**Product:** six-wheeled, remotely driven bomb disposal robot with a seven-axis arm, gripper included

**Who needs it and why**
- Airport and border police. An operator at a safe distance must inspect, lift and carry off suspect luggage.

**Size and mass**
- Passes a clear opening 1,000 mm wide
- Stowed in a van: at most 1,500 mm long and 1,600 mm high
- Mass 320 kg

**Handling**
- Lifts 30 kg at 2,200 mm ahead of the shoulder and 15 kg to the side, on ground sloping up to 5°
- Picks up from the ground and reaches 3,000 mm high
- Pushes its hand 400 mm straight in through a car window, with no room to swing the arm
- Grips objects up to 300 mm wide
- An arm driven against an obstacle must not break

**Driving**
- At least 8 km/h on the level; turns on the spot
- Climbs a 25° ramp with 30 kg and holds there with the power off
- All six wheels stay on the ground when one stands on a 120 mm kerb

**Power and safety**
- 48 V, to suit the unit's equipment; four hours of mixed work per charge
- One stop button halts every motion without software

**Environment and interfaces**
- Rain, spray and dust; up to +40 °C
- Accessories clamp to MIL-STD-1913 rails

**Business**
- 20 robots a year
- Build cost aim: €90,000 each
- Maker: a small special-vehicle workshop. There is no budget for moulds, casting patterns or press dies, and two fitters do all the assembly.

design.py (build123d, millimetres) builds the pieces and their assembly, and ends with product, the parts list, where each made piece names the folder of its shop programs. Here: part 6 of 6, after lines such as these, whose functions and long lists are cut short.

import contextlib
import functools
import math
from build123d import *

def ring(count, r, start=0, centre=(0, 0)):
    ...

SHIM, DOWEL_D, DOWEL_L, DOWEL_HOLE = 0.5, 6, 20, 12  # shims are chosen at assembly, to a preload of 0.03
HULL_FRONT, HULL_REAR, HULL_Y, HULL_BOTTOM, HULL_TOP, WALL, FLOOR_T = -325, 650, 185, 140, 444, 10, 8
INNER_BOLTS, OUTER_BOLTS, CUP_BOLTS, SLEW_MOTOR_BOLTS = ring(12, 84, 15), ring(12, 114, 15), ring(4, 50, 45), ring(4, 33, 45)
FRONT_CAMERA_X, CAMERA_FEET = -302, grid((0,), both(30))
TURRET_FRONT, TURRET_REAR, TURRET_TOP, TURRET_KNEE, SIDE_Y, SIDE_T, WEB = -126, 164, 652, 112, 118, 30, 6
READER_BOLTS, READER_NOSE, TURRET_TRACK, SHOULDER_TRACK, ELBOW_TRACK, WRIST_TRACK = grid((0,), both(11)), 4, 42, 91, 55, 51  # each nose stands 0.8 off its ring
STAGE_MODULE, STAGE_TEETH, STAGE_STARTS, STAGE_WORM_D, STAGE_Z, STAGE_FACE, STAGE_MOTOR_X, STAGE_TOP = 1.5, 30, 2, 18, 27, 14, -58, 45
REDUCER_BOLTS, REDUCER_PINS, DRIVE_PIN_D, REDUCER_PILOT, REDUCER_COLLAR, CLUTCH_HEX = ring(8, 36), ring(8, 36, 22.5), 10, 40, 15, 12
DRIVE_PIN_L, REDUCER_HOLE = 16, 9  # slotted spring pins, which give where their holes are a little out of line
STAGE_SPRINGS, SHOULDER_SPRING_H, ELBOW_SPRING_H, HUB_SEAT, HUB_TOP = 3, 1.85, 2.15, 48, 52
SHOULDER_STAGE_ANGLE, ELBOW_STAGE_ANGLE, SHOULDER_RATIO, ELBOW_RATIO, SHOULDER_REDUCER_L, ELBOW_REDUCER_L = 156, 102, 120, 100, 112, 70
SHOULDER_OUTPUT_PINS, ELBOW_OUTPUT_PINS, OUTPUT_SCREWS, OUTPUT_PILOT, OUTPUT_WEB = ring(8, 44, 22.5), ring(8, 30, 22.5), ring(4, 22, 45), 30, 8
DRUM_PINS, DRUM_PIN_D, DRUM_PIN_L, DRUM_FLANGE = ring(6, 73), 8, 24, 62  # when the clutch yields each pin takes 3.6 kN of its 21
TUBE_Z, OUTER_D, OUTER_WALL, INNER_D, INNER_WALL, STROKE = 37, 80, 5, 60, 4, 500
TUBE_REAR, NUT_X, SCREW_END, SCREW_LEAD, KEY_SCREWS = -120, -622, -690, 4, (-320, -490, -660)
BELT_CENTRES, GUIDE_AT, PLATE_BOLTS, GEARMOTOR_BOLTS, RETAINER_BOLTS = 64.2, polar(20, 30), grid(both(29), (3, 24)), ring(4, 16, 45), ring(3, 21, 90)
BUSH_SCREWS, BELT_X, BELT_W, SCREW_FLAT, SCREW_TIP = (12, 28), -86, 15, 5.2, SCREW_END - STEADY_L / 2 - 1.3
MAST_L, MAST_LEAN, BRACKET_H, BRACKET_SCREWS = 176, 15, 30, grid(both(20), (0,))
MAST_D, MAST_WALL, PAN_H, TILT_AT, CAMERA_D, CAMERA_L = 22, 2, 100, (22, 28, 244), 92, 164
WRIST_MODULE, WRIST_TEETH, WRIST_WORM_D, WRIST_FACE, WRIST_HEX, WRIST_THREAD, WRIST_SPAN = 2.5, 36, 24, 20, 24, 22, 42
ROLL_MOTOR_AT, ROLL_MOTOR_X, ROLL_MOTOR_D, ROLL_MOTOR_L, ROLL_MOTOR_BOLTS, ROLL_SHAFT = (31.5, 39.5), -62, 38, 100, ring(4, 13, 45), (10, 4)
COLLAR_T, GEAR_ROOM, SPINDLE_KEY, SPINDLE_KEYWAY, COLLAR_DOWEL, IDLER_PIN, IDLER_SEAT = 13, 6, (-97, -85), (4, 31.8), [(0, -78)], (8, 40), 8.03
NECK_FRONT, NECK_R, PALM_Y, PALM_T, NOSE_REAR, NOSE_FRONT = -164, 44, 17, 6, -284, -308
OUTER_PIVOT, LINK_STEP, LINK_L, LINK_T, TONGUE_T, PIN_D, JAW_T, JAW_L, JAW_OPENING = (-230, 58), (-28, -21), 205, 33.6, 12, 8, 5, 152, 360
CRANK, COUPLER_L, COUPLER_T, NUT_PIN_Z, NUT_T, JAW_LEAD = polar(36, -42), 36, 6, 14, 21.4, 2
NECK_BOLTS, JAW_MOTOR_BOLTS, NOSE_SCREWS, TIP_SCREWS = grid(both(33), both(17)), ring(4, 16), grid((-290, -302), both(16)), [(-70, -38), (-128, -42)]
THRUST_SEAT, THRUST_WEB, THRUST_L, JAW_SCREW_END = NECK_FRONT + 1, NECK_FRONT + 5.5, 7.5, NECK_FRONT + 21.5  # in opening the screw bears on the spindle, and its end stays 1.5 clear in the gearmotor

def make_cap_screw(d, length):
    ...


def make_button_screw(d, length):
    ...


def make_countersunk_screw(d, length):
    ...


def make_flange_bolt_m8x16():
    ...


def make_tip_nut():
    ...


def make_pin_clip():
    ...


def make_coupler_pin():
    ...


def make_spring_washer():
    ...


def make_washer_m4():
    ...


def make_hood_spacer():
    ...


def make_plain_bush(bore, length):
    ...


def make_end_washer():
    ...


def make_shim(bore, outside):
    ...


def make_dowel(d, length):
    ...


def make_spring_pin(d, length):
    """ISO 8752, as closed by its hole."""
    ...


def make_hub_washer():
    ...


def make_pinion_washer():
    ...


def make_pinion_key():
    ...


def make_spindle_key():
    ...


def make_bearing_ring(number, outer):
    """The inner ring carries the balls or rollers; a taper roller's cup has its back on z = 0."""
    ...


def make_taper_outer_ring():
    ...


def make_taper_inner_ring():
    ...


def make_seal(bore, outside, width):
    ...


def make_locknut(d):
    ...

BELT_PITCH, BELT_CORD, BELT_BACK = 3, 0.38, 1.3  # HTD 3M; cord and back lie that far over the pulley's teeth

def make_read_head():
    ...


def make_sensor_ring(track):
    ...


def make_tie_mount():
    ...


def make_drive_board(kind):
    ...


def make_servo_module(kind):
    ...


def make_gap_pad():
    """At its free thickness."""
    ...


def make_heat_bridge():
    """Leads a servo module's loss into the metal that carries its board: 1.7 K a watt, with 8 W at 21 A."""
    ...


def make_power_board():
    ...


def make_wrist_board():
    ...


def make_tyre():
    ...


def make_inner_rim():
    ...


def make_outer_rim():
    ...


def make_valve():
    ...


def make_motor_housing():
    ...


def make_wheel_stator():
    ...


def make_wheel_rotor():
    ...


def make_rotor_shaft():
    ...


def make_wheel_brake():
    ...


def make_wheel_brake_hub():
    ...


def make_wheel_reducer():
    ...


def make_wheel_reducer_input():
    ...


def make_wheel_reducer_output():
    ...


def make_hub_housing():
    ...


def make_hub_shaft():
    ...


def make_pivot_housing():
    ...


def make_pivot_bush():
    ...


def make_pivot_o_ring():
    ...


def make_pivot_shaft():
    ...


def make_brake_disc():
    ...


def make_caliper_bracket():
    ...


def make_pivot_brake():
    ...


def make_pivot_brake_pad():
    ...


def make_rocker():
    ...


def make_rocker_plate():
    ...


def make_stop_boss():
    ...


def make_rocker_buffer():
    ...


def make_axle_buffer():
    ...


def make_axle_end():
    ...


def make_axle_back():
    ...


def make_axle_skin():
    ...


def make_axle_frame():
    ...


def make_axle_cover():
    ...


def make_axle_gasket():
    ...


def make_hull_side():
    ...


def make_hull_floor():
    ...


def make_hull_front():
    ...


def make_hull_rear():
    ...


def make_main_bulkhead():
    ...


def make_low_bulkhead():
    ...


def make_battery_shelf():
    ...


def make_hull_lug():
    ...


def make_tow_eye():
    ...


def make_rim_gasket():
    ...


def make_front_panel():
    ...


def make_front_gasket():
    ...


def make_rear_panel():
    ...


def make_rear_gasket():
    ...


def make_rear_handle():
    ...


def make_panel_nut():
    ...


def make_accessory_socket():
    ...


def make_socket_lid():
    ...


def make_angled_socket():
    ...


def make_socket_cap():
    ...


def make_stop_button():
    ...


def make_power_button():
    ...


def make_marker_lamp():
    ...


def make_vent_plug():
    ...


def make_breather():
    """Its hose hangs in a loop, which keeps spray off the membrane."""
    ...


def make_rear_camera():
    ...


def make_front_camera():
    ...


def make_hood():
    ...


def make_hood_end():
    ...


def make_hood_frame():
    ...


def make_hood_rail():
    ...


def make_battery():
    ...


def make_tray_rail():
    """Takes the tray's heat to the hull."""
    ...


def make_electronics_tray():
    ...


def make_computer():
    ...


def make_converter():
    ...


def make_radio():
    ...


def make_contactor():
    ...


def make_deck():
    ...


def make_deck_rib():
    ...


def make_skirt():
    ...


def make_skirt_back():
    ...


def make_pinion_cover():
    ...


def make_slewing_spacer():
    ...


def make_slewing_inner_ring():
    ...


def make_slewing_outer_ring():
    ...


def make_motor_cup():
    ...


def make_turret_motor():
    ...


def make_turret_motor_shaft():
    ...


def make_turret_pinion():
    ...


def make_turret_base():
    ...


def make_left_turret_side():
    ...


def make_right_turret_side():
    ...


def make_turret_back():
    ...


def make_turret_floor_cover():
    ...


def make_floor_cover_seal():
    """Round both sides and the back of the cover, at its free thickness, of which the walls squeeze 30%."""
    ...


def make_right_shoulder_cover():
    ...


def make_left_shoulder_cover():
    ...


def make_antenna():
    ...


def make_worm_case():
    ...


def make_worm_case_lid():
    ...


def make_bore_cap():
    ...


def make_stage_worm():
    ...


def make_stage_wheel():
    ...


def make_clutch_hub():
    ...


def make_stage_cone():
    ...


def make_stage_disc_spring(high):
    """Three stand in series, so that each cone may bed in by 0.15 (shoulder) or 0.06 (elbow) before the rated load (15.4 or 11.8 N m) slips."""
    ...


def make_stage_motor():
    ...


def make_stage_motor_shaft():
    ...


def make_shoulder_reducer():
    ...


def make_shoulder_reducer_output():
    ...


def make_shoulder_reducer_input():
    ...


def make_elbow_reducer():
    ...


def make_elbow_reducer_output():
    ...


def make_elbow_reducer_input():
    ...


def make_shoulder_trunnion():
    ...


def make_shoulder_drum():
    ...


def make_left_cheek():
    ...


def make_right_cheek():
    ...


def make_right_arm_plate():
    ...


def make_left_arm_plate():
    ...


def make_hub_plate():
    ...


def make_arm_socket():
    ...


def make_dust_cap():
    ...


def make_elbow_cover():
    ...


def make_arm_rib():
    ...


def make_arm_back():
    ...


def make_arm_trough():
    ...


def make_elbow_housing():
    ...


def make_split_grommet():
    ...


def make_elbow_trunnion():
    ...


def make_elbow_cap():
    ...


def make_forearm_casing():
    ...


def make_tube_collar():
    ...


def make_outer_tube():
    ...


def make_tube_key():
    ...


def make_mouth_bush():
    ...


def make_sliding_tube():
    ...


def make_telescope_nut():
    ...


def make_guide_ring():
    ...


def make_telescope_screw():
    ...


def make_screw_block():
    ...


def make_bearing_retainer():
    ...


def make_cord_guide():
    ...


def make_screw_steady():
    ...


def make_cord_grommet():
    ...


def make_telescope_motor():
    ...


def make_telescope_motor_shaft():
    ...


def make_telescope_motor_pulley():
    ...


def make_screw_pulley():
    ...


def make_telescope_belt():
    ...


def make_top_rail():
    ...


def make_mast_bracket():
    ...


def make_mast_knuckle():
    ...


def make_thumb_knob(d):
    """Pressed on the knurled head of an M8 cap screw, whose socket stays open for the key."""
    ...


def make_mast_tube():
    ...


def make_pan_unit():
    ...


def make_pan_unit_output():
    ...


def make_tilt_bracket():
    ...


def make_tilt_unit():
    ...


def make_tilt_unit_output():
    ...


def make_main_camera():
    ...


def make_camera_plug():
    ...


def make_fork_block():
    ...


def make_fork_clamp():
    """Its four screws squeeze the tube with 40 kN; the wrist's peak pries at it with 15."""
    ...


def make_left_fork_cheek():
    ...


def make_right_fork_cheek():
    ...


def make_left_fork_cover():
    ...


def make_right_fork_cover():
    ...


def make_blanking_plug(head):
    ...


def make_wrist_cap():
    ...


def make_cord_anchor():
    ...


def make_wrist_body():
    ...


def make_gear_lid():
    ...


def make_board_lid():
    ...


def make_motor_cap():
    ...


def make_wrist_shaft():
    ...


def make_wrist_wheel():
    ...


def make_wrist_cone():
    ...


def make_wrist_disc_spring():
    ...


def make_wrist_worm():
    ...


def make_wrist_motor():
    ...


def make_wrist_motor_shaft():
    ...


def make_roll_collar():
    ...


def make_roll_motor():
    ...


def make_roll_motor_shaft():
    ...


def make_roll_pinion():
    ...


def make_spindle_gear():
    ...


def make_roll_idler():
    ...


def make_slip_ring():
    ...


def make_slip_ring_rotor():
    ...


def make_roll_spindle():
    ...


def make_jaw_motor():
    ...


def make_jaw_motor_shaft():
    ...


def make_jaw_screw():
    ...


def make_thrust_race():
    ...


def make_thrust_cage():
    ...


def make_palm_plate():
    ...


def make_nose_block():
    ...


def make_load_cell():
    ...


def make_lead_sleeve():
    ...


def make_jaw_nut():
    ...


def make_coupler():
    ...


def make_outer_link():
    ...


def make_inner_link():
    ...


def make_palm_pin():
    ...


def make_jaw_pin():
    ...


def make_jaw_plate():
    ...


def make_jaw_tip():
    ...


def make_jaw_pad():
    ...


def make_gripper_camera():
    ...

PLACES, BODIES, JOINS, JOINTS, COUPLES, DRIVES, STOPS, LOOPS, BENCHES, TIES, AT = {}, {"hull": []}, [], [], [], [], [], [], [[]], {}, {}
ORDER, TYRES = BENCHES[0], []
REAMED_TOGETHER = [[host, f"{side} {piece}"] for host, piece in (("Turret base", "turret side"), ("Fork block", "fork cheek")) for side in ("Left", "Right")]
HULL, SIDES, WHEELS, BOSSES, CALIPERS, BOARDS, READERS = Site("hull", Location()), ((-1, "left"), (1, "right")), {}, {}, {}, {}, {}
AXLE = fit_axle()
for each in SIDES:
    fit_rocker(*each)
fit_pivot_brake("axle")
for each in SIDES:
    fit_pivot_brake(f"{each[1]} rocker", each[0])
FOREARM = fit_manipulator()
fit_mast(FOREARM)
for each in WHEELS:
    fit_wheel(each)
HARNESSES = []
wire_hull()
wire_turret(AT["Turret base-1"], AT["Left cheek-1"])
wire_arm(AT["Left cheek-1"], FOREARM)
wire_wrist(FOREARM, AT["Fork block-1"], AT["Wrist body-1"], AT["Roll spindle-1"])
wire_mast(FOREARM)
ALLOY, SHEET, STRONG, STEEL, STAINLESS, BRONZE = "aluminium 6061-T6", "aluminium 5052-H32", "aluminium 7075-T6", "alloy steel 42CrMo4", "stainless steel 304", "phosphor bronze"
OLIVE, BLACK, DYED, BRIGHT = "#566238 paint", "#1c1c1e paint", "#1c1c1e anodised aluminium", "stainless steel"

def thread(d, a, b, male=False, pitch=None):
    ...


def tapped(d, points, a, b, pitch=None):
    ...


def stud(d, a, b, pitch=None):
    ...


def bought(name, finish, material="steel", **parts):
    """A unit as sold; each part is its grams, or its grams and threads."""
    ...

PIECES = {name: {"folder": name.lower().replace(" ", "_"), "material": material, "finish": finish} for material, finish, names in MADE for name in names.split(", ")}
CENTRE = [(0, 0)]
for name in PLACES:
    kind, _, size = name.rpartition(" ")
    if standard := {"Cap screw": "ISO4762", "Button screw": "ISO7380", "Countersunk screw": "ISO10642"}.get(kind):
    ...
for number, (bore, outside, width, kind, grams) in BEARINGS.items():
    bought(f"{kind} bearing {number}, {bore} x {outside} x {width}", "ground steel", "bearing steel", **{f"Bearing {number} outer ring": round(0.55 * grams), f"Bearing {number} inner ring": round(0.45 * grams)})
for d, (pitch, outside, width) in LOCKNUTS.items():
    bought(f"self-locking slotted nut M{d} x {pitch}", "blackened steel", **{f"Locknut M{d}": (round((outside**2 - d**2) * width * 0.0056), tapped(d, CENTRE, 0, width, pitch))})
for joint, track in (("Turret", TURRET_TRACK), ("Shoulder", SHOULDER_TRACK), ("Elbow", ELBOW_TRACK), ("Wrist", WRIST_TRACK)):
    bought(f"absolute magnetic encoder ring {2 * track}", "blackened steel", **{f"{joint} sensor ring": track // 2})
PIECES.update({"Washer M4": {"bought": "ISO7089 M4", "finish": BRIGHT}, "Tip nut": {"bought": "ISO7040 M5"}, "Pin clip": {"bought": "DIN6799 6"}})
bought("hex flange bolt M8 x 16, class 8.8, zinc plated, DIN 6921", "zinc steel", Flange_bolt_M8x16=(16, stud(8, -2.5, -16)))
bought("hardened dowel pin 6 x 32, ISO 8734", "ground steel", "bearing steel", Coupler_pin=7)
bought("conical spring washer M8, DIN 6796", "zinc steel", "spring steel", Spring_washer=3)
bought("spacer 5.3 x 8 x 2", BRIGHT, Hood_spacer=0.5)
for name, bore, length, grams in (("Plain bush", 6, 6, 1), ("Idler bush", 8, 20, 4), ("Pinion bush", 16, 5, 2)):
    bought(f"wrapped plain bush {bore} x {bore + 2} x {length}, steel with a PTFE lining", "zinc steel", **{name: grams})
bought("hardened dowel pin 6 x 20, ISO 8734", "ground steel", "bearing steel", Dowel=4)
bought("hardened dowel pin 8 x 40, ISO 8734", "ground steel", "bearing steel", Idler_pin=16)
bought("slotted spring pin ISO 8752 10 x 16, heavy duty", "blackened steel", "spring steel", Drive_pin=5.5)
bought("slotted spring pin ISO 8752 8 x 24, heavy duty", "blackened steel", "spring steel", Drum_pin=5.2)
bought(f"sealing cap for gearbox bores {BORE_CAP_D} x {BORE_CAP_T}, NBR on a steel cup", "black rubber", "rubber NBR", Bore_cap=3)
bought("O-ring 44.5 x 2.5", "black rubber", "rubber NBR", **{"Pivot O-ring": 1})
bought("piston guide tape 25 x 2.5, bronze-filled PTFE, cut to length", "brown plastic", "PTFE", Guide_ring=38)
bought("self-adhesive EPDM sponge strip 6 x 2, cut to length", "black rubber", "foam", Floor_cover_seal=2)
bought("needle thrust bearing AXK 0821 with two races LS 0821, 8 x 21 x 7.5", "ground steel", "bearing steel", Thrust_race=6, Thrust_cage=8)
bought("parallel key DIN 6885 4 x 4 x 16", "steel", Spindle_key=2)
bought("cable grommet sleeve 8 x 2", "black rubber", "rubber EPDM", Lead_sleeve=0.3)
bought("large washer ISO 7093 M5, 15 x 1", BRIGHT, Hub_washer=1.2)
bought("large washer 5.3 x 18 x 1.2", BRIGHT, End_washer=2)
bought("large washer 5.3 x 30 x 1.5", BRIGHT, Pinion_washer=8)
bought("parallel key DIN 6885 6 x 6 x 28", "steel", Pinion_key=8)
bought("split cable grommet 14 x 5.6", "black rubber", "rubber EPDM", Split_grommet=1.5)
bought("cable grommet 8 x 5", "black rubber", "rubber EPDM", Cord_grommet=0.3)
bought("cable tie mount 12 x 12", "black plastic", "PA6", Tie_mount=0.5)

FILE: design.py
bought("knobbly tubeless tyre 16.5 x 7 - 8", "#2e2b29 rubber", "rubber NR", Tyre=4900)
bought("snap-in tyre valve", "black rubber", "rubber EPDM", Valve=8)
bought("frameless brushless motor 85 x 20, 48 V, 900 W, 1.73 N m at 21 A, with Hall sensors and thermistor", "copper", Wheel_stator=490, Wheel_rotor=165)
bought("spring-applied brake 80 x 16, 4 N m, 24 V, 10 W", "zinc steel", Wheel_brake=420, Wheel_brake_hub=60)
bought("planetary reducer 114, 40 to 1, 110 N m", "blackened steel", Wheel_reducer=1900, Wheel_reducer_input=25, Wheel_reducer_output=240)
bought("rubber buffer 25 x 16 on a stud M10", "black rubber", "rubber NR", Rocker_buffer=(60, stud(10, 16, 92)))
bought("steel stop pin M10 with a bonded polyurethane sleeve, 25 x 17", "black rubber", Axle_buffer=(46, stud(10, 0, -WALL)))
bought("CANopen servo module 35 x 30, 100 V, 15 A, 30 A at the peak", "anodised aluminium", "aluminium", Servo_module=22)
bought("CANopen servo module 35 x 30, 80 V, 30 A, 60 A at the peak", "anodised aluminium", "aluminium", Wheel_servo_module=22)
bought("self-adhesive thermal pad 24 x 30 x 1", "grey rubber", "silicone", Gap_pad=2)
bought("parking brake caliper with electric screw actuator, 16 kN, self-locking, with CAN drive, 24 V, 30 W", "zinc steel", Pivot_brake=1350, Pivot_brake_pad=55)
bought("battery pack LiFePO4 48 V 52 Ah in a steel case, with protection board, thermistor, fuse and a switched 10 A charging port", "dark grey paint", Battery=45000)
bought("control computer with four-input video mixer and fused outputs, 24 V, 20 W", DYED, "aluminium", Computer=520)
bought("DC converter 48 V to 24 V, 150 W, fused, with remote switch input", "anodised aluminium", "aluminium", Converter=480)
bought("radio for control and video, 24 V, 12 W", "anodised aluminium", "aluminium", Radio=160)
bought("contactor 48 V 100 A with 24 V coil, 50 A fuse and a fused 7.5 A tap", "black plastic", "PA6-GF30", Contactor=430)
bought("panel nut M16 x 1", "nickel", "brass", Panel_nut=(4, tapped(16, CENTRE, 0, 4, 1)))
bought("sealed circular socket, 8 poles", "nickel", "brass", Accessory_socket=(35, stud(16, 0, -14, 1) + stud(12, 18, 26, 1)))
bought("sealed power socket M12, 63 V, 12 A", "nickel", "brass", Charging_socket=(35, stud(16, 0, -14, 1) + stud(12, 18, 26, 1)))
bought("sealed circular socket, angled, 5 poles", "nickel", "brass", Angled_socket=(80, stud(16, 0, -14, 1)))
bought("sealed twin socket for accessories, 5 poles", OLIVE, "aluminium", Arm_socket=130)
bought("screw cap M12 x 1 for a circular socket", "nickel", "brass", Socket_lid=(9, tapped(12, CENTRE, 0, 9, 1)))
bought("dust cap for a circular socket", "#c9553f rubber", "silicone", Socket_cap=7, Dust_cap=1)
bought("emergency stop button 16 mm, latching, 2 NC", "#c0281e plastic", "PA6", Stop_button=(30, stud(16, 0, -32, 1)))
bought("latching push button 16 mm with LED, 24 V, 0.5 W", "green plastic", "PC", Power_button=(12, stud(16, 0, -25, 1)))
bought("vent plug M6 with a waterproof membrane", "nickel", "brass", Vent_plug=(5, stud(6, 0, -6)))
bought("angled breather M12 with a waterproof membrane and a hose", "nickel", "brass", Breather=(55, stud(12, 0, -WALL)))
bought("side lamp, LED 24 V, 3 W", OLIVE, "aluminium", Marker_lamp=(110, stud(12, 0, -14)))
bought("rear driving camera with infrared lamps, 24 V, 5 W", BLACK, "aluminium", Rear_camera=(240, stud(16, 0, -14, 1)))
bought("front driving camera with LED lamps, 24 V, 6 W", BLACK, "aluminium", Front_camera=(360, tapped(5, CAMERA_FEET, 0, 11)))
bought("gripper camera with LED lamp, 24 V, 2 W", BLACK, "aluminium", Gripper_camera=70)
bought("cable plug M12, 8 poles", "black plastic", "PA6", Camera_plug=(30, tapped(12, CENTRE, 0, 9, 1)))
bought("camera pan actuator with worm gear and slip ring, 24 V, 4 N m", "#3a3a3c paint", "aluminium", Pan_unit=(420, tapped(5, BRACKET_SCREWS, 0, 11)), Pan_unit_output=(60, tapped(5, ring(2, 16), PAN_H + 10, PAN_H + 0.5)))
bought("zoom camera head with LED lamp and 4 N m worm tilt actuator, wired through its hollow axis, 24 V, 16 W", "#3a3a3c paint", "aluminium",
       Tilt_unit=(780, [thread(5, (x, TILT_AT[1], PAN_H + 20), (x, TILT_AT[1] + 11, PAN_H + 20)) for x in (0, 44)]), Tilt_unit_output=50, Main_camera=1150)
bought("whip antenna on a spring base, M10", "black plastic", "PA6", Antenna=(210, stud(10, 0, -12)))
bought("blanking plug M12 for an accessory socket", "nickel", "brass", Blanking_plug=(18, stud(12, 0, -8)))
bought("screw plug M12 for an accessory socket", "#c9553f plastic", "PA6", Screw_plug=(3, stud(12, 0, -8)))
bought("press-on thumb knob for an M8 cap screw", "black plastic", "acetal (POM)", Hinge_knob=11, Fork_knob=3)
bought("absolute magnetic encoder read head with turn counter and two end-of-travel switches, 5 V", "black plastic", "PBT-GF30", Read_head=6)
bought("four-point slewing bearing 136 x 275 x 41, 108 teeth, module 2.5", "blackened steel", Slewing_inner_ring=(4400, tapped(10, INNER_BOLTS, 0, 24)), Slewing_outer_ring=(5900, tapped(10, OUTER_BOLTS, 41, 19)))
bought("brushless motor with planetary gearhead 80, 48 V, 150 W, 150 to 1, 110 N m, 3.8 kN radial, with brake and overload clutch", "blackened steel",
       Turret_motor=(4000, tapped(6, SLEW_MOTOR_BOLTS, 0, -15)), Turret_motor_shaft=(160, tapped(5, CENTRE, 36.5, 23)))
bought("brushless servo motor 52, 48 V, 600 W short-time, with Hall sensors and spring-applied brake", "black paint", Stage_motor=1750, Stage_motor_shaft=25)
for joint, d, length, ratio, torque, jolt, grams in (("Shoulder", 120, SHOULDER_REDUCER_L, SHOULDER_RATIO, 2000, 4300, 3870), ("Elbow", 100, ELBOW_REDUCER_L, ELBOW_RATIO, 1500, 2300, 1770)):
    bought(f"compound planetary reducer {d} x {length}, built to order for slow duty, {ratio} to 1, {torque} N m, {jolt} N m for a moment", "ground steel", **{
        f"{joint} reducer": (grams, tapped(8, REDUCER_BOLTS, 0, -REDUCER_HOLE)), f"{joint} reducer input": (110, tapped(5, CENTRE, WEB + 47.5, WEB + 34)),
        f"{joint} reducer output": (grams, tapped(5, OUTPUT_SCREWS, -length, REDUCER_HOLE - length))})
for name, module, count, starts, grams in (("Stage wheel", STAGE_MODULE, STAGE_TEETH, STAGE_STARTS, 130), ("Wrist wheel", WRIST_MODULE, WRIST_TEETH, 1, 700)):
    bought(f"throated worm wheel CuSn12Ni, module {module}, {count} teeth, for a {starts}-start worm, bored to order", "bronze", BRONZE, **{name: grams})
bought("disc spring 40 x 20.4 x 1.5", "blackened steel", "spring steel", Stage_disc_spring=11, Elbow_disc_spring=11)
bought("disc spring 71 x 36 x 4", "blackened steel", "spring steel", Wrist_disc_spring=90)
bought("brushless motor 40 with planetary gearhead, 48 V, 150 W, 3.5 to 1, with multi-turn encoder and limit switch unit", "blackened steel", Telescope_motor=(620, tapped(3, GEARMOTOR_BOLTS, 0, -7.5)), Telescope_motor_shaft=10)
bought("rolled trapezoidal lead screw Tr20 x 4 with machined ends", "steel", Telescope_screw=(1200, [thread(20, (-121, 0, 0), (SCREW_END, 0, 0), True, SCREW_LEAD), thread(12, (-80, 0, 0), (-71, 0, 0), True, 1),
                                                                                           thread(5, (SCREW_TIP, 0, 0), (SCREW_TIP + 14, 0, 0))]))
bought("rolled trapezoidal lead screw Tr12 x 2 with machined ends", "steel", Jaw_screw=(95, [thread(12, (THRUST_SEAT - THRUST_L, 0, 0), (NOSE_REAR - 2, 0, 0), True, JAW_LEAD)]))
for name, count, grams in (("Telescope motor pulley", 14, 6), ("Screw pulley", 28, 24)):
    bought(f"timing pulley {BELT_PITCH}M, {count} teeth, bored to order", "aluminium", "aluminium", **{name: grams})
bought("timing belt 192-3M-15", "black rubber", "rubber CR", Telescope_belt=7)
bought("flat brushless motor 48 with planetary gearhead and spring-applied brake, 48 V, 200 W, 25 to 1", "black paint", Wrist_motor=880, Wrist_motor_shaft=35)
bought("brushless motor with high-torque planetary gearhead 38, 48 V, 70 W, 100 to 1, 20 N m, with spring-applied brake and multi-turn encoder", "blackened steel",
       Roll_motor=(620, tapped(3, ROLL_MOTOR_BOLTS, 0, -7.5)), Roll_motor_shaft=30)
bought("brushless motor 40 with planetary gearhead, 48 V, 90 W, 24 to 1, with CAN drive and load cell input", "blackened steel", Jaw_motor=(410, tapped(3, JAW_MOTOR_BOLTS, 0, -7.5)), Jaw_motor_shaft=18)
bought("slip ring 54, 8 ways, 5 A", DYED, "aluminium", Slip_ring=55, Slip_ring_rotor=40)
bought("ring load cell 21 x 9, 10 kN", BRIGHT, Load_cell=17)

if __name__ == "__main__":
    assembly = Compound(children=[
        *[place * make_hull_floor() for place in PLACES["Hull floor"]],  # Hull floor
        *[place * make_hull_side() for place in PLACES["Hull side"]],  # Hull side
        *[place * make_hull_front() for place in PLACES["Hull front"]],  # Hull front
        *[place * make_hull_rear() for place in PLACES["Hull rear"]],  # Hull rear
        *[place * make_main_bulkhead() for place in PLACES["Main bulkhead"]],  # Main bulkhead
        *[place * make_low_bulkhead() for place in PLACES["Low bulkhead"]],  # Low bulkhead
        *[place * make_caliper_bracket() for place in PLACES["Caliper bracket"]],  # Caliper bracket
        *[place * make_battery_shelf() for place in PLACES["Battery shelf"]],  # Battery shelf
        *[place * make_hull_lug() for place in PLACES["Hull lug"]],  # Hull lug
        *[place * make_tow_eye() for place in PLACES["Tow eye"]],  # Tow eye
        *[place * make_stop_boss() for place in PLACES["Stop boss"]],  # Stop boss
        *[place * make_tie_mount() for place in PLACES["Tie mount"]],  # Tie mount
        *[place * make_pivot_housing() for place in PLACES["Pivot housing"]],  # Pivot housing
        *[place * make_pivot_bush() for place in PLACES["Pivot bush"]],  # Pivot bush
        *[place * make_pivot_o_ring() for place in PLACES["Pivot O-ring"]],  # Pivot O-ring
        *[place * make_axle_buffer() for place in PLACES["Axle buffer"]],  # Axle buffer
        *[place * make_axle_back() for place in PLACES["Axle back"]],  # Axle back
        *[place * make_axle_end() for place in PLACES["Axle end"]],  # Axle end
        *[place * make_axle_skin() for place in PLACES["Axle skin"]],  # Axle skin
        *[place * make_axle_frame() for place in PLACES["Axle frame"]],  # Axle frame
        *[place * make_pivot_shaft() for place in PLACES["Pivot shaft"]],  # Pivot shaft
        *[place * make_motor_housing() for place in PLACES["Motor housing"]],  # Motor housing
        *[place * make_bearing_ring("6001", True) for place in PLACES["Bearing 6001 outer ring"]],  # Bearing 6001 outer ring
        *[place * make_bearing_ring("6001", False) for place in PLACES["Bearing 6001 inner ring"]],  # Bearing 6001 inner ring
        *[place * make_wheel_stator() for place in PLACES["Wheel stator"]],  # Wheel stator
        *[place * make_rotor_shaft() for place in PLACES["Rotor shaft"]],  # Rotor shaft
        *[place * make_wheel_rotor() for place in PLACES["Wheel rotor"]],  # Wheel rotor
        *[place * make_wheel_brake() for place in PLACES["Wheel brake"]],  # Wheel brake
        *[place * make_wheel_brake_hub() for place in PLACES["Wheel brake hub"]],  # Wheel brake hub
        *[place * make_wheel_reducer() for place in PLACES["Wheel reducer"]],  # Wheel reducer
        *[place * make_wheel_reducer_input() for place in PLACES["Wheel reducer input"]],  # Wheel reducer input
        *[place * make_wheel_reducer_output() for place in PLACES["Wheel reducer output"]],  # Wheel reducer output
        *[place * make_hub_housing() for place in PLACES["Hub housing"]],  # Hub housing
        *[place * make_bearing_ring("32906", True) for place in PLACES["Bearing 32906 outer ring"]],  # Bearing 32906 outer ring
        *[place * make_bearing_ring("32906", False) for place in PLACES["Bearing 32906 inner ring"]],  # Bearing 32906 inner ring
        *[place * make_seal(35, 47, 6) for place in PLACES["Seal 35x47x6"]],  # Seal 35x47x6
        *[place * make_hub_shaft() for place in PLACES["Hub shaft"]],  # Hub shaft
        *[place * make_locknut(30) for place in PLACES["Locknut M30"]],  # Locknut M30
        *[place * make_brake_disc() for place in PLACES["Brake disc"]],  # Brake disc
        *[place * make_rocker() for place in PLACES["Rocker"]],  # Rocker
        *[place * make_rocker_plate() for place in PLACES["Rocker plate"]],  # Rocker plate
        *[place * make_rocker_buffer() for place in PLACES["Rocker buffer"]],  # Rocker buffer
        *[place * make_tray_rail() for place in PLACES["Tray rail"]],  # Tray rail
        *[place * make_electronics_tray() for place in PLACES["Electronics tray"]],  # Electronics tray
        *[place * make_drive_board("wheel") for place in PLACES["Drive board"]],  # Drive board
        *[place * make_drive_board("arm") for place in PLACES["Turret board"]],  # Turret board
        *[place * make_drive_board("arm") for place in PLACES["Shoulder board"]],  # Shoulder board
        *[place * make_drive_board("arm") for place in PLACES["Elbow board"]],  # Elbow board
        *[place * make_drive_board("arm") for place in PLACES["Telescope board"]],  # Telescope board
        *[place * make_servo_module("arm") for place in PLACES["Servo module"]],  # Servo module
        *[place * make_servo_module("wheel") for place in PLACES["Wheel servo module"]],  # Wheel servo module
        *[place * make_gap_pad() for place in PLACES["Gap pad"]],  # Gap pad
        *[place * make_heat_bridge() for place in PLACES["Heat bridge"]],  # Heat bridge
        *[place * make_power_board() for place in PLACES["Power board"]],  # Power board
        *[place * make_computer() for place in PLACES["Computer"]],  # Computer
        *[place * make_converter() for place in PLACES["Converter"]],  # Converter
        *[place * make_contactor() for place in PLACES["Contactor"]],  # Contactor
        *[place * make_pivot_brake() for place in PLACES["Pivot brake"]],  # Pivot brake
        *[place * make_pivot_brake_pad() for place in PLACES["Pivot brake pad"]],  # Pivot brake pad
        *[place * make_axle_cover() for place in PLACES["Axle cover"]],  # Axle cover
        *[place * make_axle_gasket() for place in PLACES["Axle gasket"]],  # Axle gasket
        *[place * make_vent_plug() for place in PLACES["Vent plug"]],  # Vent plug
        *[place * make_marker_lamp() for place in PLACES["Marker lamp"]],  # Marker lamp
        *[place * make_breather() for place in PLACES["Breather"]],  # Breather
        *[place * make_front_panel() for place in PLACES["Front panel"]],  # Front panel
        *[place * make_front_gasket() for place in PLACES["Front gasket"]],  # Front gasket
        *[place * make_accessory_socket() for place in PLACES["Accessory socket"]],  # Accessory socket
        *[place * make_panel_nut() for place in PLACES["Panel nut"]],  # Panel nut
        *[place * make_socket_lid() for place in PLACES["Socket lid"]],  # Socket lid
        *[place * make_rear_panel() for place in PLACES["Rear panel"]],  # Rear panel
        *[place * make_rear_gasket() for place in PLACES["Rear gasket"]],  # Rear gasket
        *[place * make_rear_camera() for place in PLACES["Rear camera"]],  # Rear camera
        *[place * make_stop_button() for place in PLACES["Stop button"]],  # Stop button
        *[place * make_power_button() for place in PLACES["Power button"]],  # Power button
        *[place * make_accessory_socket() for place in PLACES["Charging socket"]],  # Charging socket
        *[place * make_rear_handle() for place in PLACES["Rear handle"]],  # Rear handle
        *[place * make_rim_gasket() for place in PLACES["Rim gasket"]],  # Rim gasket
        *[place * make_deck() for place in PLACES["Deck"]],  # Deck
        *[place * make_deck_rib() for place in PLACES["Deck rib"]],  # Deck rib
        *[place * make_motor_cup() for place in PLACES["Motor cup"]],  # Motor cup
        *[place * make_turret_motor() for place in PLACES["Turret motor"]],  # Turret motor
        *[place * make_turret_motor_shaft() for place in PLACES["Turret motor shaft"]],  # Turret motor shaft
        *[place * make_pinion_key() for place in PLACES["Pinion key"]],  # Pinion key
        *[place * make_pinion_washer() for place in PLACES["Pinion washer"]],  # Pinion washer
        *[place * make_dowel(DOWEL_D, DOWEL_L) for place in PLACES["Dowel"]],  # Dowel
        *[place * make_turret_pinion() for place in PLACES["Turret pinion"]],  # Turret pinion
        *[place * make_end_washer() for place in PLACES["End washer"]],  # End washer
        *[place * make_slewing_spacer() for place in PLACES["Slewing spacer"]],  # Slewing spacer
        *[place * make_read_head() for place in PLACES["Read head"]],  # Read head

        *[place * make_skirt() for place in PLACES["Skirt"]],  # Skirt
        *[place * make_skirt_back() for place in PLACES["Skirt back"]],  # Skirt back
        *[place * make_front_camera() for place in PLACES["Front camera"]],  # Front camera
        *[place * make_turret_base() for place in PLACES["Turret base"]],  # Turret base
        *[place * make_sensor_ring(TURRET_TRACK) for place in PLACES["Turret sensor ring"]],  # Turret sensor ring
        *[place * make_slewing_outer_ring() for place in PLACES["Slewing outer ring"]],  # Slewing outer ring
        *[place * make_slewing_inner_ring() for place in PLACES["Slewing inner ring"]],  # Slewing inner ring
        *[place * make_radio() for place in PLACES["Radio"]],  # Radio
        *[place * make_left_turret_side() for place in PLACES["Left turret side"]],  # Left turret side
        *[place * make_left_cheek() for place in PLACES["Left cheek"]],  # Left cheek
        *[place * make_shoulder_drum() for place in PLACES["Shoulder drum"]],  # Shoulder drum
        *[place * make_arm_rib() for place in PLACES["Arm rib"]],  # Arm rib
        *[place * make_elbow_housing() for place in PLACES["Elbow housing"]],  # Elbow housing
        *[place * make_bearing_ring("71820", True) for place in PLACES["Bearing 71820 outer ring"]],  # Bearing 71820 outer ring
        *[place * make_bearing_ring("71820", False) for place in PLACES["Bearing 71820 inner ring"]],  # Bearing 71820 inner ring
        *[place * make_seal(105, 125, 12) for place in PLACES["Seal 105x125x12"]],  # Seal 105x125x12
        *[place * make_screw_block() for place in PLACES["Screw block"]],  # Screw block
        *[place * make_bearing_ring("3001", True) for place in PLACES["Bearing 3001 outer ring"]],  # Bearing 3001 outer ring
        *[place * make_bearing_ring("3001", False) for place in PLACES["Bearing 3001 inner ring"]],  # Bearing 3001 inner ring
        *[place * make_telescope_motor() for place in PLACES["Telescope motor"]],  # Telescope motor
        *[place * make_telescope_motor_shaft() for place in PLACES["Telescope motor shaft"]],  # Telescope motor shaft
        *[place * make_bearing_retainer() for place in PLACES["Bearing retainer"]],  # Bearing retainer
        *[place * make_telescope_screw() for place in PLACES["Telescope screw"]],  # Telescope screw
        *[place * make_screw_pulley() for place in PLACES["Screw pulley"]],  # Screw pulley
        *[place * make_locknut(12) for place in PLACES["Locknut M12"]],  # Locknut M12
        *[place * make_telescope_motor_pulley() for place in PLACES["Telescope motor pulley"]],  # Telescope motor pulley
        *[place * make_telescope_belt() for place in PLACES["Telescope belt"]],  # Telescope belt
        *[place * make_cord_guide() for place in PLACES["Cord guide"]],  # Cord guide
        *[place * make_forearm_casing() for place in PLACES["Forearm casing"]],  # Forearm casing
        *[place * make_outer_tube() for place in PLACES["Outer tube"]],  # Outer tube
        *[place * make_tube_key() for place in PLACES["Tube key"]],  # Tube key
        *[place * make_washer_m4() for place in PLACES["Washer M4"]],  # Washer M4
        *[place * make_tube_collar() for place in PLACES["Tube collar"]],  # Tube collar
        *[place * make_top_rail() for place in PLACES["Top rail"]],  # Top rail
        *[place * make_telescope_nut() for place in PLACES["Telescope nut"]],  # Telescope nut
        *[place * make_guide_ring() for place in PLACES["Guide ring"]],  # Guide ring
        *[place * make_sliding_tube() for place in PLACES["Sliding tube"]],  # Sliding tube
        *[place * make_screw_steady() for place in PLACES["Screw steady"]],  # Screw steady
        *[place * make_cord_grommet() for place in PLACES["Cord grommet"]],  # Cord grommet
        *[place * make_mouth_bush() for place in PLACES["Mouth bush"]],  # Mouth bush
        *[place * make_seal(60, 70, 4) for place in PLACES["Seal 60x70x4"]],  # Seal 60x70x4
        *[place * make_cord_anchor() for place in PLACES["Cord anchor"]],  # Cord anchor
        *[place * make_fork_block() for place in PLACES["Fork block"]],  # Fork block
        *[place * make_fork_clamp() for place in PLACES["Fork clamp"]],  # Fork clamp
        *[place * make_right_fork_cheek() for place in PLACES["Right fork cheek"]],  # Right fork cheek
        *[place * make_bearing_ring("61807", True) for place in PLACES["Bearing 61807 outer ring"]],  # Bearing 61807 outer ring
        *[place * make_bearing_ring("61807", False) for place in PLACES["Bearing 61807 inner ring"]],  # Bearing 61807 inner ring
        *[place * make_sensor_ring(WRIST_TRACK) for place in PLACES["Wrist sensor ring"]],  # Wrist sensor ring
        *[place * make_wrist_body() for place in PLACES["Wrist body"]],  # Wrist body
        *[place * make_bearing_ring("16006", True) for place in PLACES["Bearing 16006 outer ring"]],  # Bearing 16006 outer ring
        *[place * make_bearing_ring("16006", False) for place in PLACES["Bearing 16006 inner ring"]],  # Bearing 16006 inner ring
        *[place * make_wrist_worm() for place in PLACES["Wrist worm"]],  # Wrist worm
        *[place * make_shim(25, 35) for place in PLACES["Shim 25x35"]],  # Shim 25x35
        *[place * make_taper_outer_ring() for place in PLACES["Bearing 30202 outer ring"]],  # Bearing 30202 outer ring
        *[place * make_taper_inner_ring() for place in PLACES["Bearing 30202 inner ring"]],  # Bearing 30202 inner ring
        *[place * make_wrist_motor() for place in PLACES["Wrist motor"]],  # Wrist motor
        *[place * make_wrist_motor_shaft() for place in PLACES["Wrist motor shaft"]],  # Wrist motor shaft
        *[place * make_wrist_shaft() for place in PLACES["Wrist shaft"]],  # Wrist shaft
        *[place * make_wrist_wheel() for place in PLACES["Wrist wheel"]],  # Wrist wheel
        *[place * make_wrist_cone() for place in PLACES["Wrist cone"]],  # Wrist cone
        *[place * make_wrist_disc_spring() for place in PLACES["Wrist disc spring"]],  # Wrist disc spring
        *[place * make_locknut(35) for place in PLACES["Locknut M35"]],  # Locknut M35
        *[place * make_gear_lid() for place in PLACES["Gear lid"]],  # Gear lid
        *[place * make_bearing_ring("61906", True) for place in PLACES["Bearing 61906 outer ring"]],  # Bearing 61906 outer ring
        *[place * make_bearing_ring("61906", False) for place in PLACES["Bearing 61906 inner ring"]],  # Bearing 61906 inner ring
        *[place * make_roll_motor() for place in PLACES["Roll motor"]],  # Roll motor
        *[place * make_roll_motor_shaft() for place in PLACES["Roll motor shaft"]],  # Roll motor shaft
        *[place * make_roll_pinion() for place in PLACES["Roll pinion"]],  # Roll pinion
        *[place * make_slip_ring() for place in PLACES["Slip ring"]],  # Slip ring
        *[place * make_slip_ring_rotor() for place in PLACES["Slip ring rotor"]],  # Slip ring rotor
        *[place * make_roll_collar() for place in PLACES["Roll collar"]],  # Roll collar
        *[place * make_bearing_ring("71812", True) for place in PLACES["Bearing 71812 outer ring"]],  # Bearing 71812 outer ring
        *[place * make_bearing_ring("71812", False) for place in PLACES["Bearing 71812 inner ring"]],  # Bearing 71812 inner ring
        *[place * make_plain_bush(6, 6) for place in PLACES["Plain bush"]],  # Plain bush
        *[place * make_plain_bush(8, 20) for place in PLACES["Idler bush"]],  # Idler bush
        *[place * make_plain_bush(16, 5) for place in PLACES["Pinion bush"]],  # Pinion bush
        *[place * make_seal(65, 78, 6) for place in PLACES["Seal 65x78x6"]],  # Seal 65x78x6
        *[place * make_roll_spindle() for place in PLACES["Roll spindle"]],  # Roll spindle
        *[place * make_spindle_key() for place in PLACES["Spindle key"]],  # Spindle key
        *[place * make_spindle_gear() for place in PLACES["Spindle gear"]],  # Spindle gear
        *[place * make_locknut(60) for place in PLACES["Locknut M60"]],  # Locknut M60
        *[place * make_jaw_motor() for place in PLACES["Jaw motor"]],  # Jaw motor
        *[place * make_jaw_motor_shaft() for place in PLACES["Jaw motor shaft"]],  # Jaw motor shaft
        *[place * make_roll_idler() for place in PLACES["Roll idler"]],  # Roll idler
        *[place * make_dowel(*IDLER_PIN) for place in PLACES["Idler pin"]],  # Idler pin
        *[place * make_wrist_board() for place in PLACES["Wrist board"]],  # Wrist board
        *[place * make_motor_cap() for place in PLACES["Motor cap"]],  # Motor cap
        *[place * make_board_lid() for place in PLACES["Board lid"]],  # Board lid
        *[place * make_jaw_nut() for place in PLACES["Jaw nut"]],  # Jaw nut
        *[place * make_jaw_screw() for place in PLACES["Jaw screw"]],  # Jaw screw
        *[place * make_nose_block() for place in PLACES["Nose block"]],  # Nose block
        *[place * make_load_cell() for place in PLACES["Load cell"]],  # Load cell
        *[place * make_lead_sleeve() for place in PLACES["Lead sleeve"]],  # Lead sleeve
        *[place * make_thrust_race() for place in PLACES["Thrust race"]],  # Thrust race
        *[place * make_thrust_cage() for place in PLACES["Thrust cage"]],  # Thrust cage
        *[place * make_outer_link() for place in PLACES["Outer link"]],  # Outer link
        *[place * make_jaw_tip() for place in PLACES["Jaw tip"]],  # Jaw tip
        *[place * make_jaw_pad() for place in PLACES["Jaw pad"]],  # Jaw pad
        *[place * make_jaw_plate() for place in PLACES["Jaw plate"]],  # Jaw plate
        *[place * make_tip_nut() for place in PLACES["Tip nut"]],  # Tip nut
        *[place * make_inner_link() for place in PLACES["Inner link"]],  # Inner link
        *[place * make_jaw_pin() for place in PLACES["Jaw pin"]],  # Jaw pin
        *[place * make_pin_clip() for place in PLACES["Pin clip"]],  # Pin clip
        *[place * make_coupler() for place in PLACES["Coupler"]],  # Coupler
        *[place * make_coupler_pin() for place in PLACES["Coupler pin"]],  # Coupler pin
        *[place * make_palm_plate() for place in PLACES["Palm plate"]],  # Palm plate
        *[place * make_palm_pin() for place in PLACES["Palm pin"]],  # Palm pin
        *[place * make_gripper_camera() for place in PLACES["Gripper camera"]],  # Gripper camera
        *[place * make_left_fork_cheek() for place in PLACES["Left fork cheek"]],  # Left fork cheek
        *[place * make_wrist_cap() for place in PLACES["Wrist cap"]],  # Wrist cap
        *[place * make_left_fork_cover() for place in PLACES["Left fork cover"]],  # Left fork cover
        *[place * make_right_fork_cover() for place in PLACES["Right fork cover"]],  # Right fork cover
        *[place * make_blanking_plug(22) for place in PLACES["Blanking plug"]],  # Blanking plug
        *[place * make_blanking_plug(17) for place in PLACES["Screw plug"]],  # Screw plug
        *[place * make_thumb_knob(38) for place in PLACES["Hinge knob"]],  # Hinge knob
        *[place * make_thumb_knob(22) for place in PLACES["Fork knob"]],  # Fork knob
        *[place * make_split_grommet() for place in PLACES["Split grommet"]],  # Split grommet
        *[place * make_elbow_reducer() for place in PLACES["Elbow reducer"]],  # Elbow reducer
        *[place * make_elbow_reducer_input() for place in PLACES["Elbow reducer input"]],  # Elbow reducer input
        *[place * make_elbow_reducer_output() for place in PLACES["Elbow reducer output"]],  # Elbow reducer output
        *[place * make_elbow_trunnion() for place in PLACES["Elbow trunnion"]],  # Elbow trunnion
        *[place * make_sensor_ring(ELBOW_TRACK) for place in PLACES["Elbow sensor ring"]],  # Elbow sensor ring
        *[place * make_worm_case() for place in PLACES["Worm case"]],  # Worm case
        *[place * make_worm_case_lid() for place in PLACES["Worm case lid"]],  # Worm case lid
        *[place * make_stage_worm() for place in PLACES["Stage worm"]],  # Stage worm
        *[place * make_bearing_ring("7000", True) for place in PLACES["Bearing 7000 outer ring"]],  # Bearing 7000 outer ring
        *[place * make_bearing_ring("7000", False) for place in PLACES["Bearing 7000 inner ring"]],  # Bearing 7000 inner ring
        *[place * make_shim(19, 26) for place in PLACES["Shim 19x26"]],  # Shim 19x26
        *[place * make_stage_motor() for place in PLACES["Stage motor"]],  # Stage motor
        *[place * make_stage_motor_shaft() for place in PLACES["Stage motor shaft"]],  # Stage motor shaft
        *[place * make_clutch_hub() for place in PLACES["Clutch hub"]],  # Clutch hub
        *[place * make_stage_wheel() for place in PLACES["Stage wheel"]],  # Stage wheel
        *[place * make_stage_cone() for place in PLACES["Stage cone"]],  # Stage cone
        *[place * make_stage_disc_spring(SHOULDER_SPRING_H) for place in PLACES["Stage disc spring"]],  # Stage disc spring
        *[place * make_stage_disc_spring(ELBOW_SPRING_H) for place in PLACES["Elbow disc spring"]],  # Elbow disc spring
        *[place * make_hub_washer() for place in PLACES["Hub washer"]],  # Hub washer
        *[place * make_bore_cap() for place in PLACES["Bore cap"]],  # Bore cap
        *[place * make_spring_pin(DRIVE_PIN_D, DRIVE_PIN_L) for place in PLACES["Drive pin"]],  # Drive pin
        *[place * make_spring_pin(DRUM_PIN_D, DRUM_PIN_L) for place in PLACES["Drum pin"]],  # Drum pin
        *[place * make_locknut(20) for place in PLACES["Locknut M20"]],  # Locknut M20
        *[place * make_right_cheek() for place in PLACES["Right cheek"]],  # Right cheek
        *[place * make_bearing_ring("32910", True) for place in PLACES["Bearing 32910 outer ring"]],  # Bearing 32910 outer ring
        *[place * make_bearing_ring("32910", False) for place in PLACES["Bearing 32910 inner ring"]],  # Bearing 32910 inner ring
        *[place * make_shim(50, 62) for place in PLACES["Shim 50x62"]],  # Shim 50x62
        *[place * make_seal(58, 72, 8) for place in PLACES["Seal 58x72x8"]],  # Seal 58x72x8
        *[place * make_arm_back() for place in PLACES["Arm back"]],  # Arm back
        *[place * make_bearing_ring("32924", True) for place in PLACES["Bearing 32924 outer ring"]],  # Bearing 32924 outer ring
        *[place * make_bearing_ring("32924", False) for place in PLACES["Bearing 32924 inner ring"]],  # Bearing 32924 inner ring
        *[place * make_shim(120, 150) for place in PLACES["Shim 120x150"]],  # Shim 120x150
        *[place * make_seal(135, 165, 12) for place in PLACES["Seal 135x165x12"]],  # Seal 135x165x12
        *[place * make_sensor_ring(SHOULDER_TRACK) for place in PLACES["Shoulder sensor ring"]],  # Shoulder sensor ring
        *[place * make_shoulder_reducer() for place in PLACES["Shoulder reducer"]],  # Shoulder reducer
        *[place * make_shoulder_reducer_input() for place in PLACES["Shoulder reducer input"]],  # Shoulder reducer input
        *[place * make_shoulder_reducer_output() for place in PLACES["Shoulder reducer output"]],  # Shoulder reducer output
        *[place * make_shoulder_trunnion() for place in PLACES["Shoulder trunnion"]],  # Shoulder trunnion
        *[place * make_right_turret_side() for place in PLACES["Right turret side"]],  # Right turret side
        *[place * make_antenna() for place in PLACES["Antenna"]],  # Antenna
        *[place * make_pinion_cover() for place in PLACES["Pinion cover"]],  # Pinion cover
        *[place * make_elbow_cap() for place in PLACES["Elbow cap"]],  # Elbow cap
        *[place * make_arm_trough() for place in PLACES["Arm trough"]],  # Arm trough
        *[place * make_left_arm_plate() for place in PLACES["Left arm plate"]],  # Left arm plate
        *[place * make_hub_plate() for place in PLACES["Hub plate"]],  # Hub plate
        *[place * make_elbow_cover() for place in PLACES["Elbow cover"]],  # Elbow cover
        *[place * make_left_shoulder_cover() for place in PLACES["Left shoulder cover"]],  # Left shoulder cover
        *[place * make_right_arm_plate() for place in PLACES["Right arm plate"]],  # Right arm plate
        *[place * make_right_shoulder_cover() for place in PLACES["Right shoulder cover"]],  # Right shoulder cover
        *[place * make_arm_socket() for place in PLACES["Arm socket"]],  # Arm socket
        *[place * make_dust_cap() for place in PLACES["Dust cap"]],  # Dust cap
        *[place * make_turret_floor_cover() for place in PLACES["Turret floor cover"]],  # Turret floor cover
        *[place * make_floor_cover_seal() for place in PLACES["Floor cover seal"]],  # Floor cover seal
        *[place * make_turret_back() for place in PLACES["Turret back"]],  # Turret back
        *[place * make_battery() for place in PLACES["Battery"]],  # Battery
        *[place * make_hood_spacer() for place in PLACES["Hood spacer"]],  # Hood spacer
        *[place * make_hood_frame() for place in PLACES["Hood frame"]],  # Hood frame
        *[place * make_hood() for place in PLACES["Hood"]],  # Hood
        *[place * make_hood_end() for place in PLACES["Hood end"]],  # Hood end
        *[place * make_hood_rail() for place in PLACES["Hood rail"]],  # Hood rail
        *[place * make_angled_socket() for place in PLACES["Angled socket"]],  # Angled socket
        *[place * make_socket_cap() for place in PLACES["Socket cap"]],  # Socket cap
        *[place * make_mast_bracket() for place in PLACES["Mast bracket"]],  # Mast bracket
        *[place * make_mast_tube() for place in PLACES["Mast tube"]],  # Mast tube
        *[place * make_mast_knuckle() for place in PLACES["Mast knuckle"]],  # Mast knuckle
        *[place * make_spring_washer() for place in PLACES["Spring washer"]],  # Spring washer
        *[place * make_pan_unit() for place in PLACES["Pan unit"]],  # Pan unit
        *[place * make_pan_unit_output() for place in PLACES["Pan unit output"]],  # Pan unit output
        *[place * make_tilt_bracket() for place in PLACES["Tilt bracket"]],  # Tilt bracket
        *[place * make_tilt_unit() for place in PLACES["Tilt unit"]],  # Tilt unit
        *[place * make_tilt_unit_output() for place in PLACES["Tilt unit output"]],  # Tilt unit output
        *[place * make_main_camera() for place in PLACES["Main camera"]],  # Main camera
        *[place * make_camera_plug() for place in PLACES["Camera plug"]],  # Camera plug
        *[place * make_outer_rim() for place in PLACES["Outer rim"]],  # Outer rim
        *[place * make_inner_rim() for place in PLACES["Inner rim"]],  # Inner rim
        *[place * make_valve() for place in PLACES["Valve"]],  # Valve
        *[place * make_tyre() for place in PLACES["Tyre"]],  # Tyre
        *[place * make_flange_bolt_m8x16() for place in PLACES["Flange bolt M8x16"]],  # Flange bolt M8x16
        *[place * make_cap_screw(8, 20) for place in PLACES["Cap screw M8x20"]],  # Cap screw M8x20
        *[place * make_cap_screw(8, 25) for place in PLACES["Cap screw M8x25"]],  # Cap screw M8x25
        *[place * make_cap_screw(4, 16) for place in PLACES["Cap screw M4x16"]],  # Cap screw M4x16
        *[place * make_cap_screw(5, 50) for place in PLACES["Cap screw M5x50"]],  # Cap screw M5x50
        *[place * make_cap_screw(6, 25) for place in PLACES["Cap screw M6x25"]],  # Cap screw M6x25
        *[place * make_cap_screw(3, 6) for place in PLACES["Cap screw M3x6"]],  # Cap screw M3x6
        *[place * make_cap_screw(4, 8) for place in PLACES["Cap screw M4x8"]],  # Cap screw M4x8
        *[place * make_cap_screw(3, 30) for place in PLACES["Cap screw M3x30"]],  # Cap screw M3x30
        *[place * make_cap_screw(6, 16) for place in PLACES["Cap screw M6x16"]],  # Cap screw M6x16
        *[place * make_button_screw(5, 12) for place in PLACES["Button screw M5x12"]],  # Button screw M5x12
        *[place * make_cap_screw(5, 16) for place in PLACES["Cap screw M5x16"]],  # Cap screw M5x16
        *[place * make_cap_screw(5, 20) for place in PLACES["Cap screw M5x20"]],  # Cap screw M5x20
        *[place * make_cap_screw(10, 25) for place in PLACES["Cap screw M10x25"]],  # Cap screw M10x25
        *[place * make_cap_screw(4, 10) for place in PLACES["Cap screw M4x10"]],  # Cap screw M4x10
        *[place * make_cap_screw(3, 10) for place in PLACES["Cap screw M3x10"]],  # Cap screw M3x10
        *[place * make_button_screw(4, 10) for place in PLACES["Button screw M4x10"]],  # Button screw M4x10
        *[place * make_cap_screw(8, 80) for place in PLACES["Cap screw M8x80"]],  # Cap screw M8x80
        *[place * make_button_screw(5, 8) for place in PLACES["Button screw M5x8"]],  # Button screw M5x8
        *[place * make_cap_screw(8, 30) for place in PLACES["Cap screw M8x30"]],  # Cap screw M8x30
        *[place * make_cap_screw(4, 12) for place in PLACES["Cap screw M4x12"]],  # Cap screw M4x12
        *[place * make_countersunk_screw(4, 20) for place in PLACES["Countersunk screw M4x20"]],  # Countersunk screw M4x20
        *[place * make_cap_screw(3, 12) for place in PLACES["Cap screw M3x12"]],  # Cap screw M3x12
        *[place * make_countersunk_screw(4, 12) for place in PLACES["Countersunk screw M4x12"]],  # Countersunk screw M4x12
        *[place * make_button_screw(5, 30) for place in PLACES["Button screw M5x30"]],  # Button screw M5x30
        *[place * make_button_screw(4, 12) for place in PLACES["Button screw M4x12"]],  # Button screw M4x12
        *[place * make_cap_screw(6, 20) for place in PLACES["Cap screw M6x20"]],  # Cap screw M6x20
        *[place * make_cap_screw(5, 12) for place in PLACES["Cap screw M5x12"]],  # Cap screw M5x12
        *[place * make_cap_screw(10, 30) for place in PLACES["Cap screw M10x30"]],  # Cap screw M10x30
        *[place * make_cap_screw(8, 16) for place in PLACES["Cap screw M8x16"]],  # Cap screw M8x16
        *[place * make_countersunk_screw(5, 16) for place in PLACES["Countersunk screw M5x16"]],  # Countersunk screw M5x16
        *[place * make_cap_screw(10, 65) for place in PLACES["Cap screw M10x65"]],  # Cap screw M10x65
        *[place * make_cap_screw(5, 45) for place in PLACES["Cap screw M5x45"]],  # Cap screw M5x45
        *[place * make_button_screw(4, 8) for place in PLACES["Button screw M4x8"]],  # Button screw M4x8
        *[place * make_button_screw(4, 16) for place in PLACES["Button screw M4x16"]],  # Button screw M4x16
        *[place * make_cap_screw(4, 20) for place in PLACES["Cap screw M4x20"]],  # Cap screw M4x20
        *[place * make_cap_screw(6, 12) for place in PLACES["Cap screw M6x12"]],  # Cap screw M6x12
        *[place * make_cap_screw(8, 40) for place in PLACES["Cap screw M8x40"]],  # Cap screw M8x40
        *[place * make_cap_screw(5, 40) for place in PLACES["Cap screw M5x40"]],  # Cap screw M5x40
    ])

    product = {
        "name": "Six-wheeled bomb disposal robot",
        "yearly": 20,
        "pieces": PIECES,
        "bodies": BODIES,
        "joins": JOINS,
        "joints": JOINTS,
        "stops": STOPS,
        "loops": LOOPS,
        "couples": COUPLES,
        "drives": DRIVES,
        "tools": [{"on": "Jaw tip-1", "at": AT["Roll spindle-1"].point(OUTER_PIVOT[0] - LINK_L - 90), "payload_kg": 30}],
        "rolls": {"along": [-1, 0, 0], "wheels": TYRES},
        "harnesses": HARNESSES,
        "order": ORDER,
        "tolerances": {"together": REAMED_TOGETHER},
        "show": [
            {"move": {"jaws": 25, "jaw roll": 62, "camera tilt": -25, "camera pan": 10}, "seconds": 1},
            {"move": {"shoulder": -14, "elbow": 6, "wrist": -18}, "seconds": 1.2},
            {"move": {"jaws": 0}, "seconds": 0.7},
            {"move": {"shoulder": 30, "elbow": -12, "telescope": -STROKE, "wrist": -30, "jaw roll": 180, "camera tilt": 0}, "seconds": 1.8},
            {"move": {"turret": 60, "camera pan": -45, "roll": -600}, "seconds": 1.3},
        ],
        "spec": {"grams": 320000, "volts": 48, "run_hours": 4},
    }
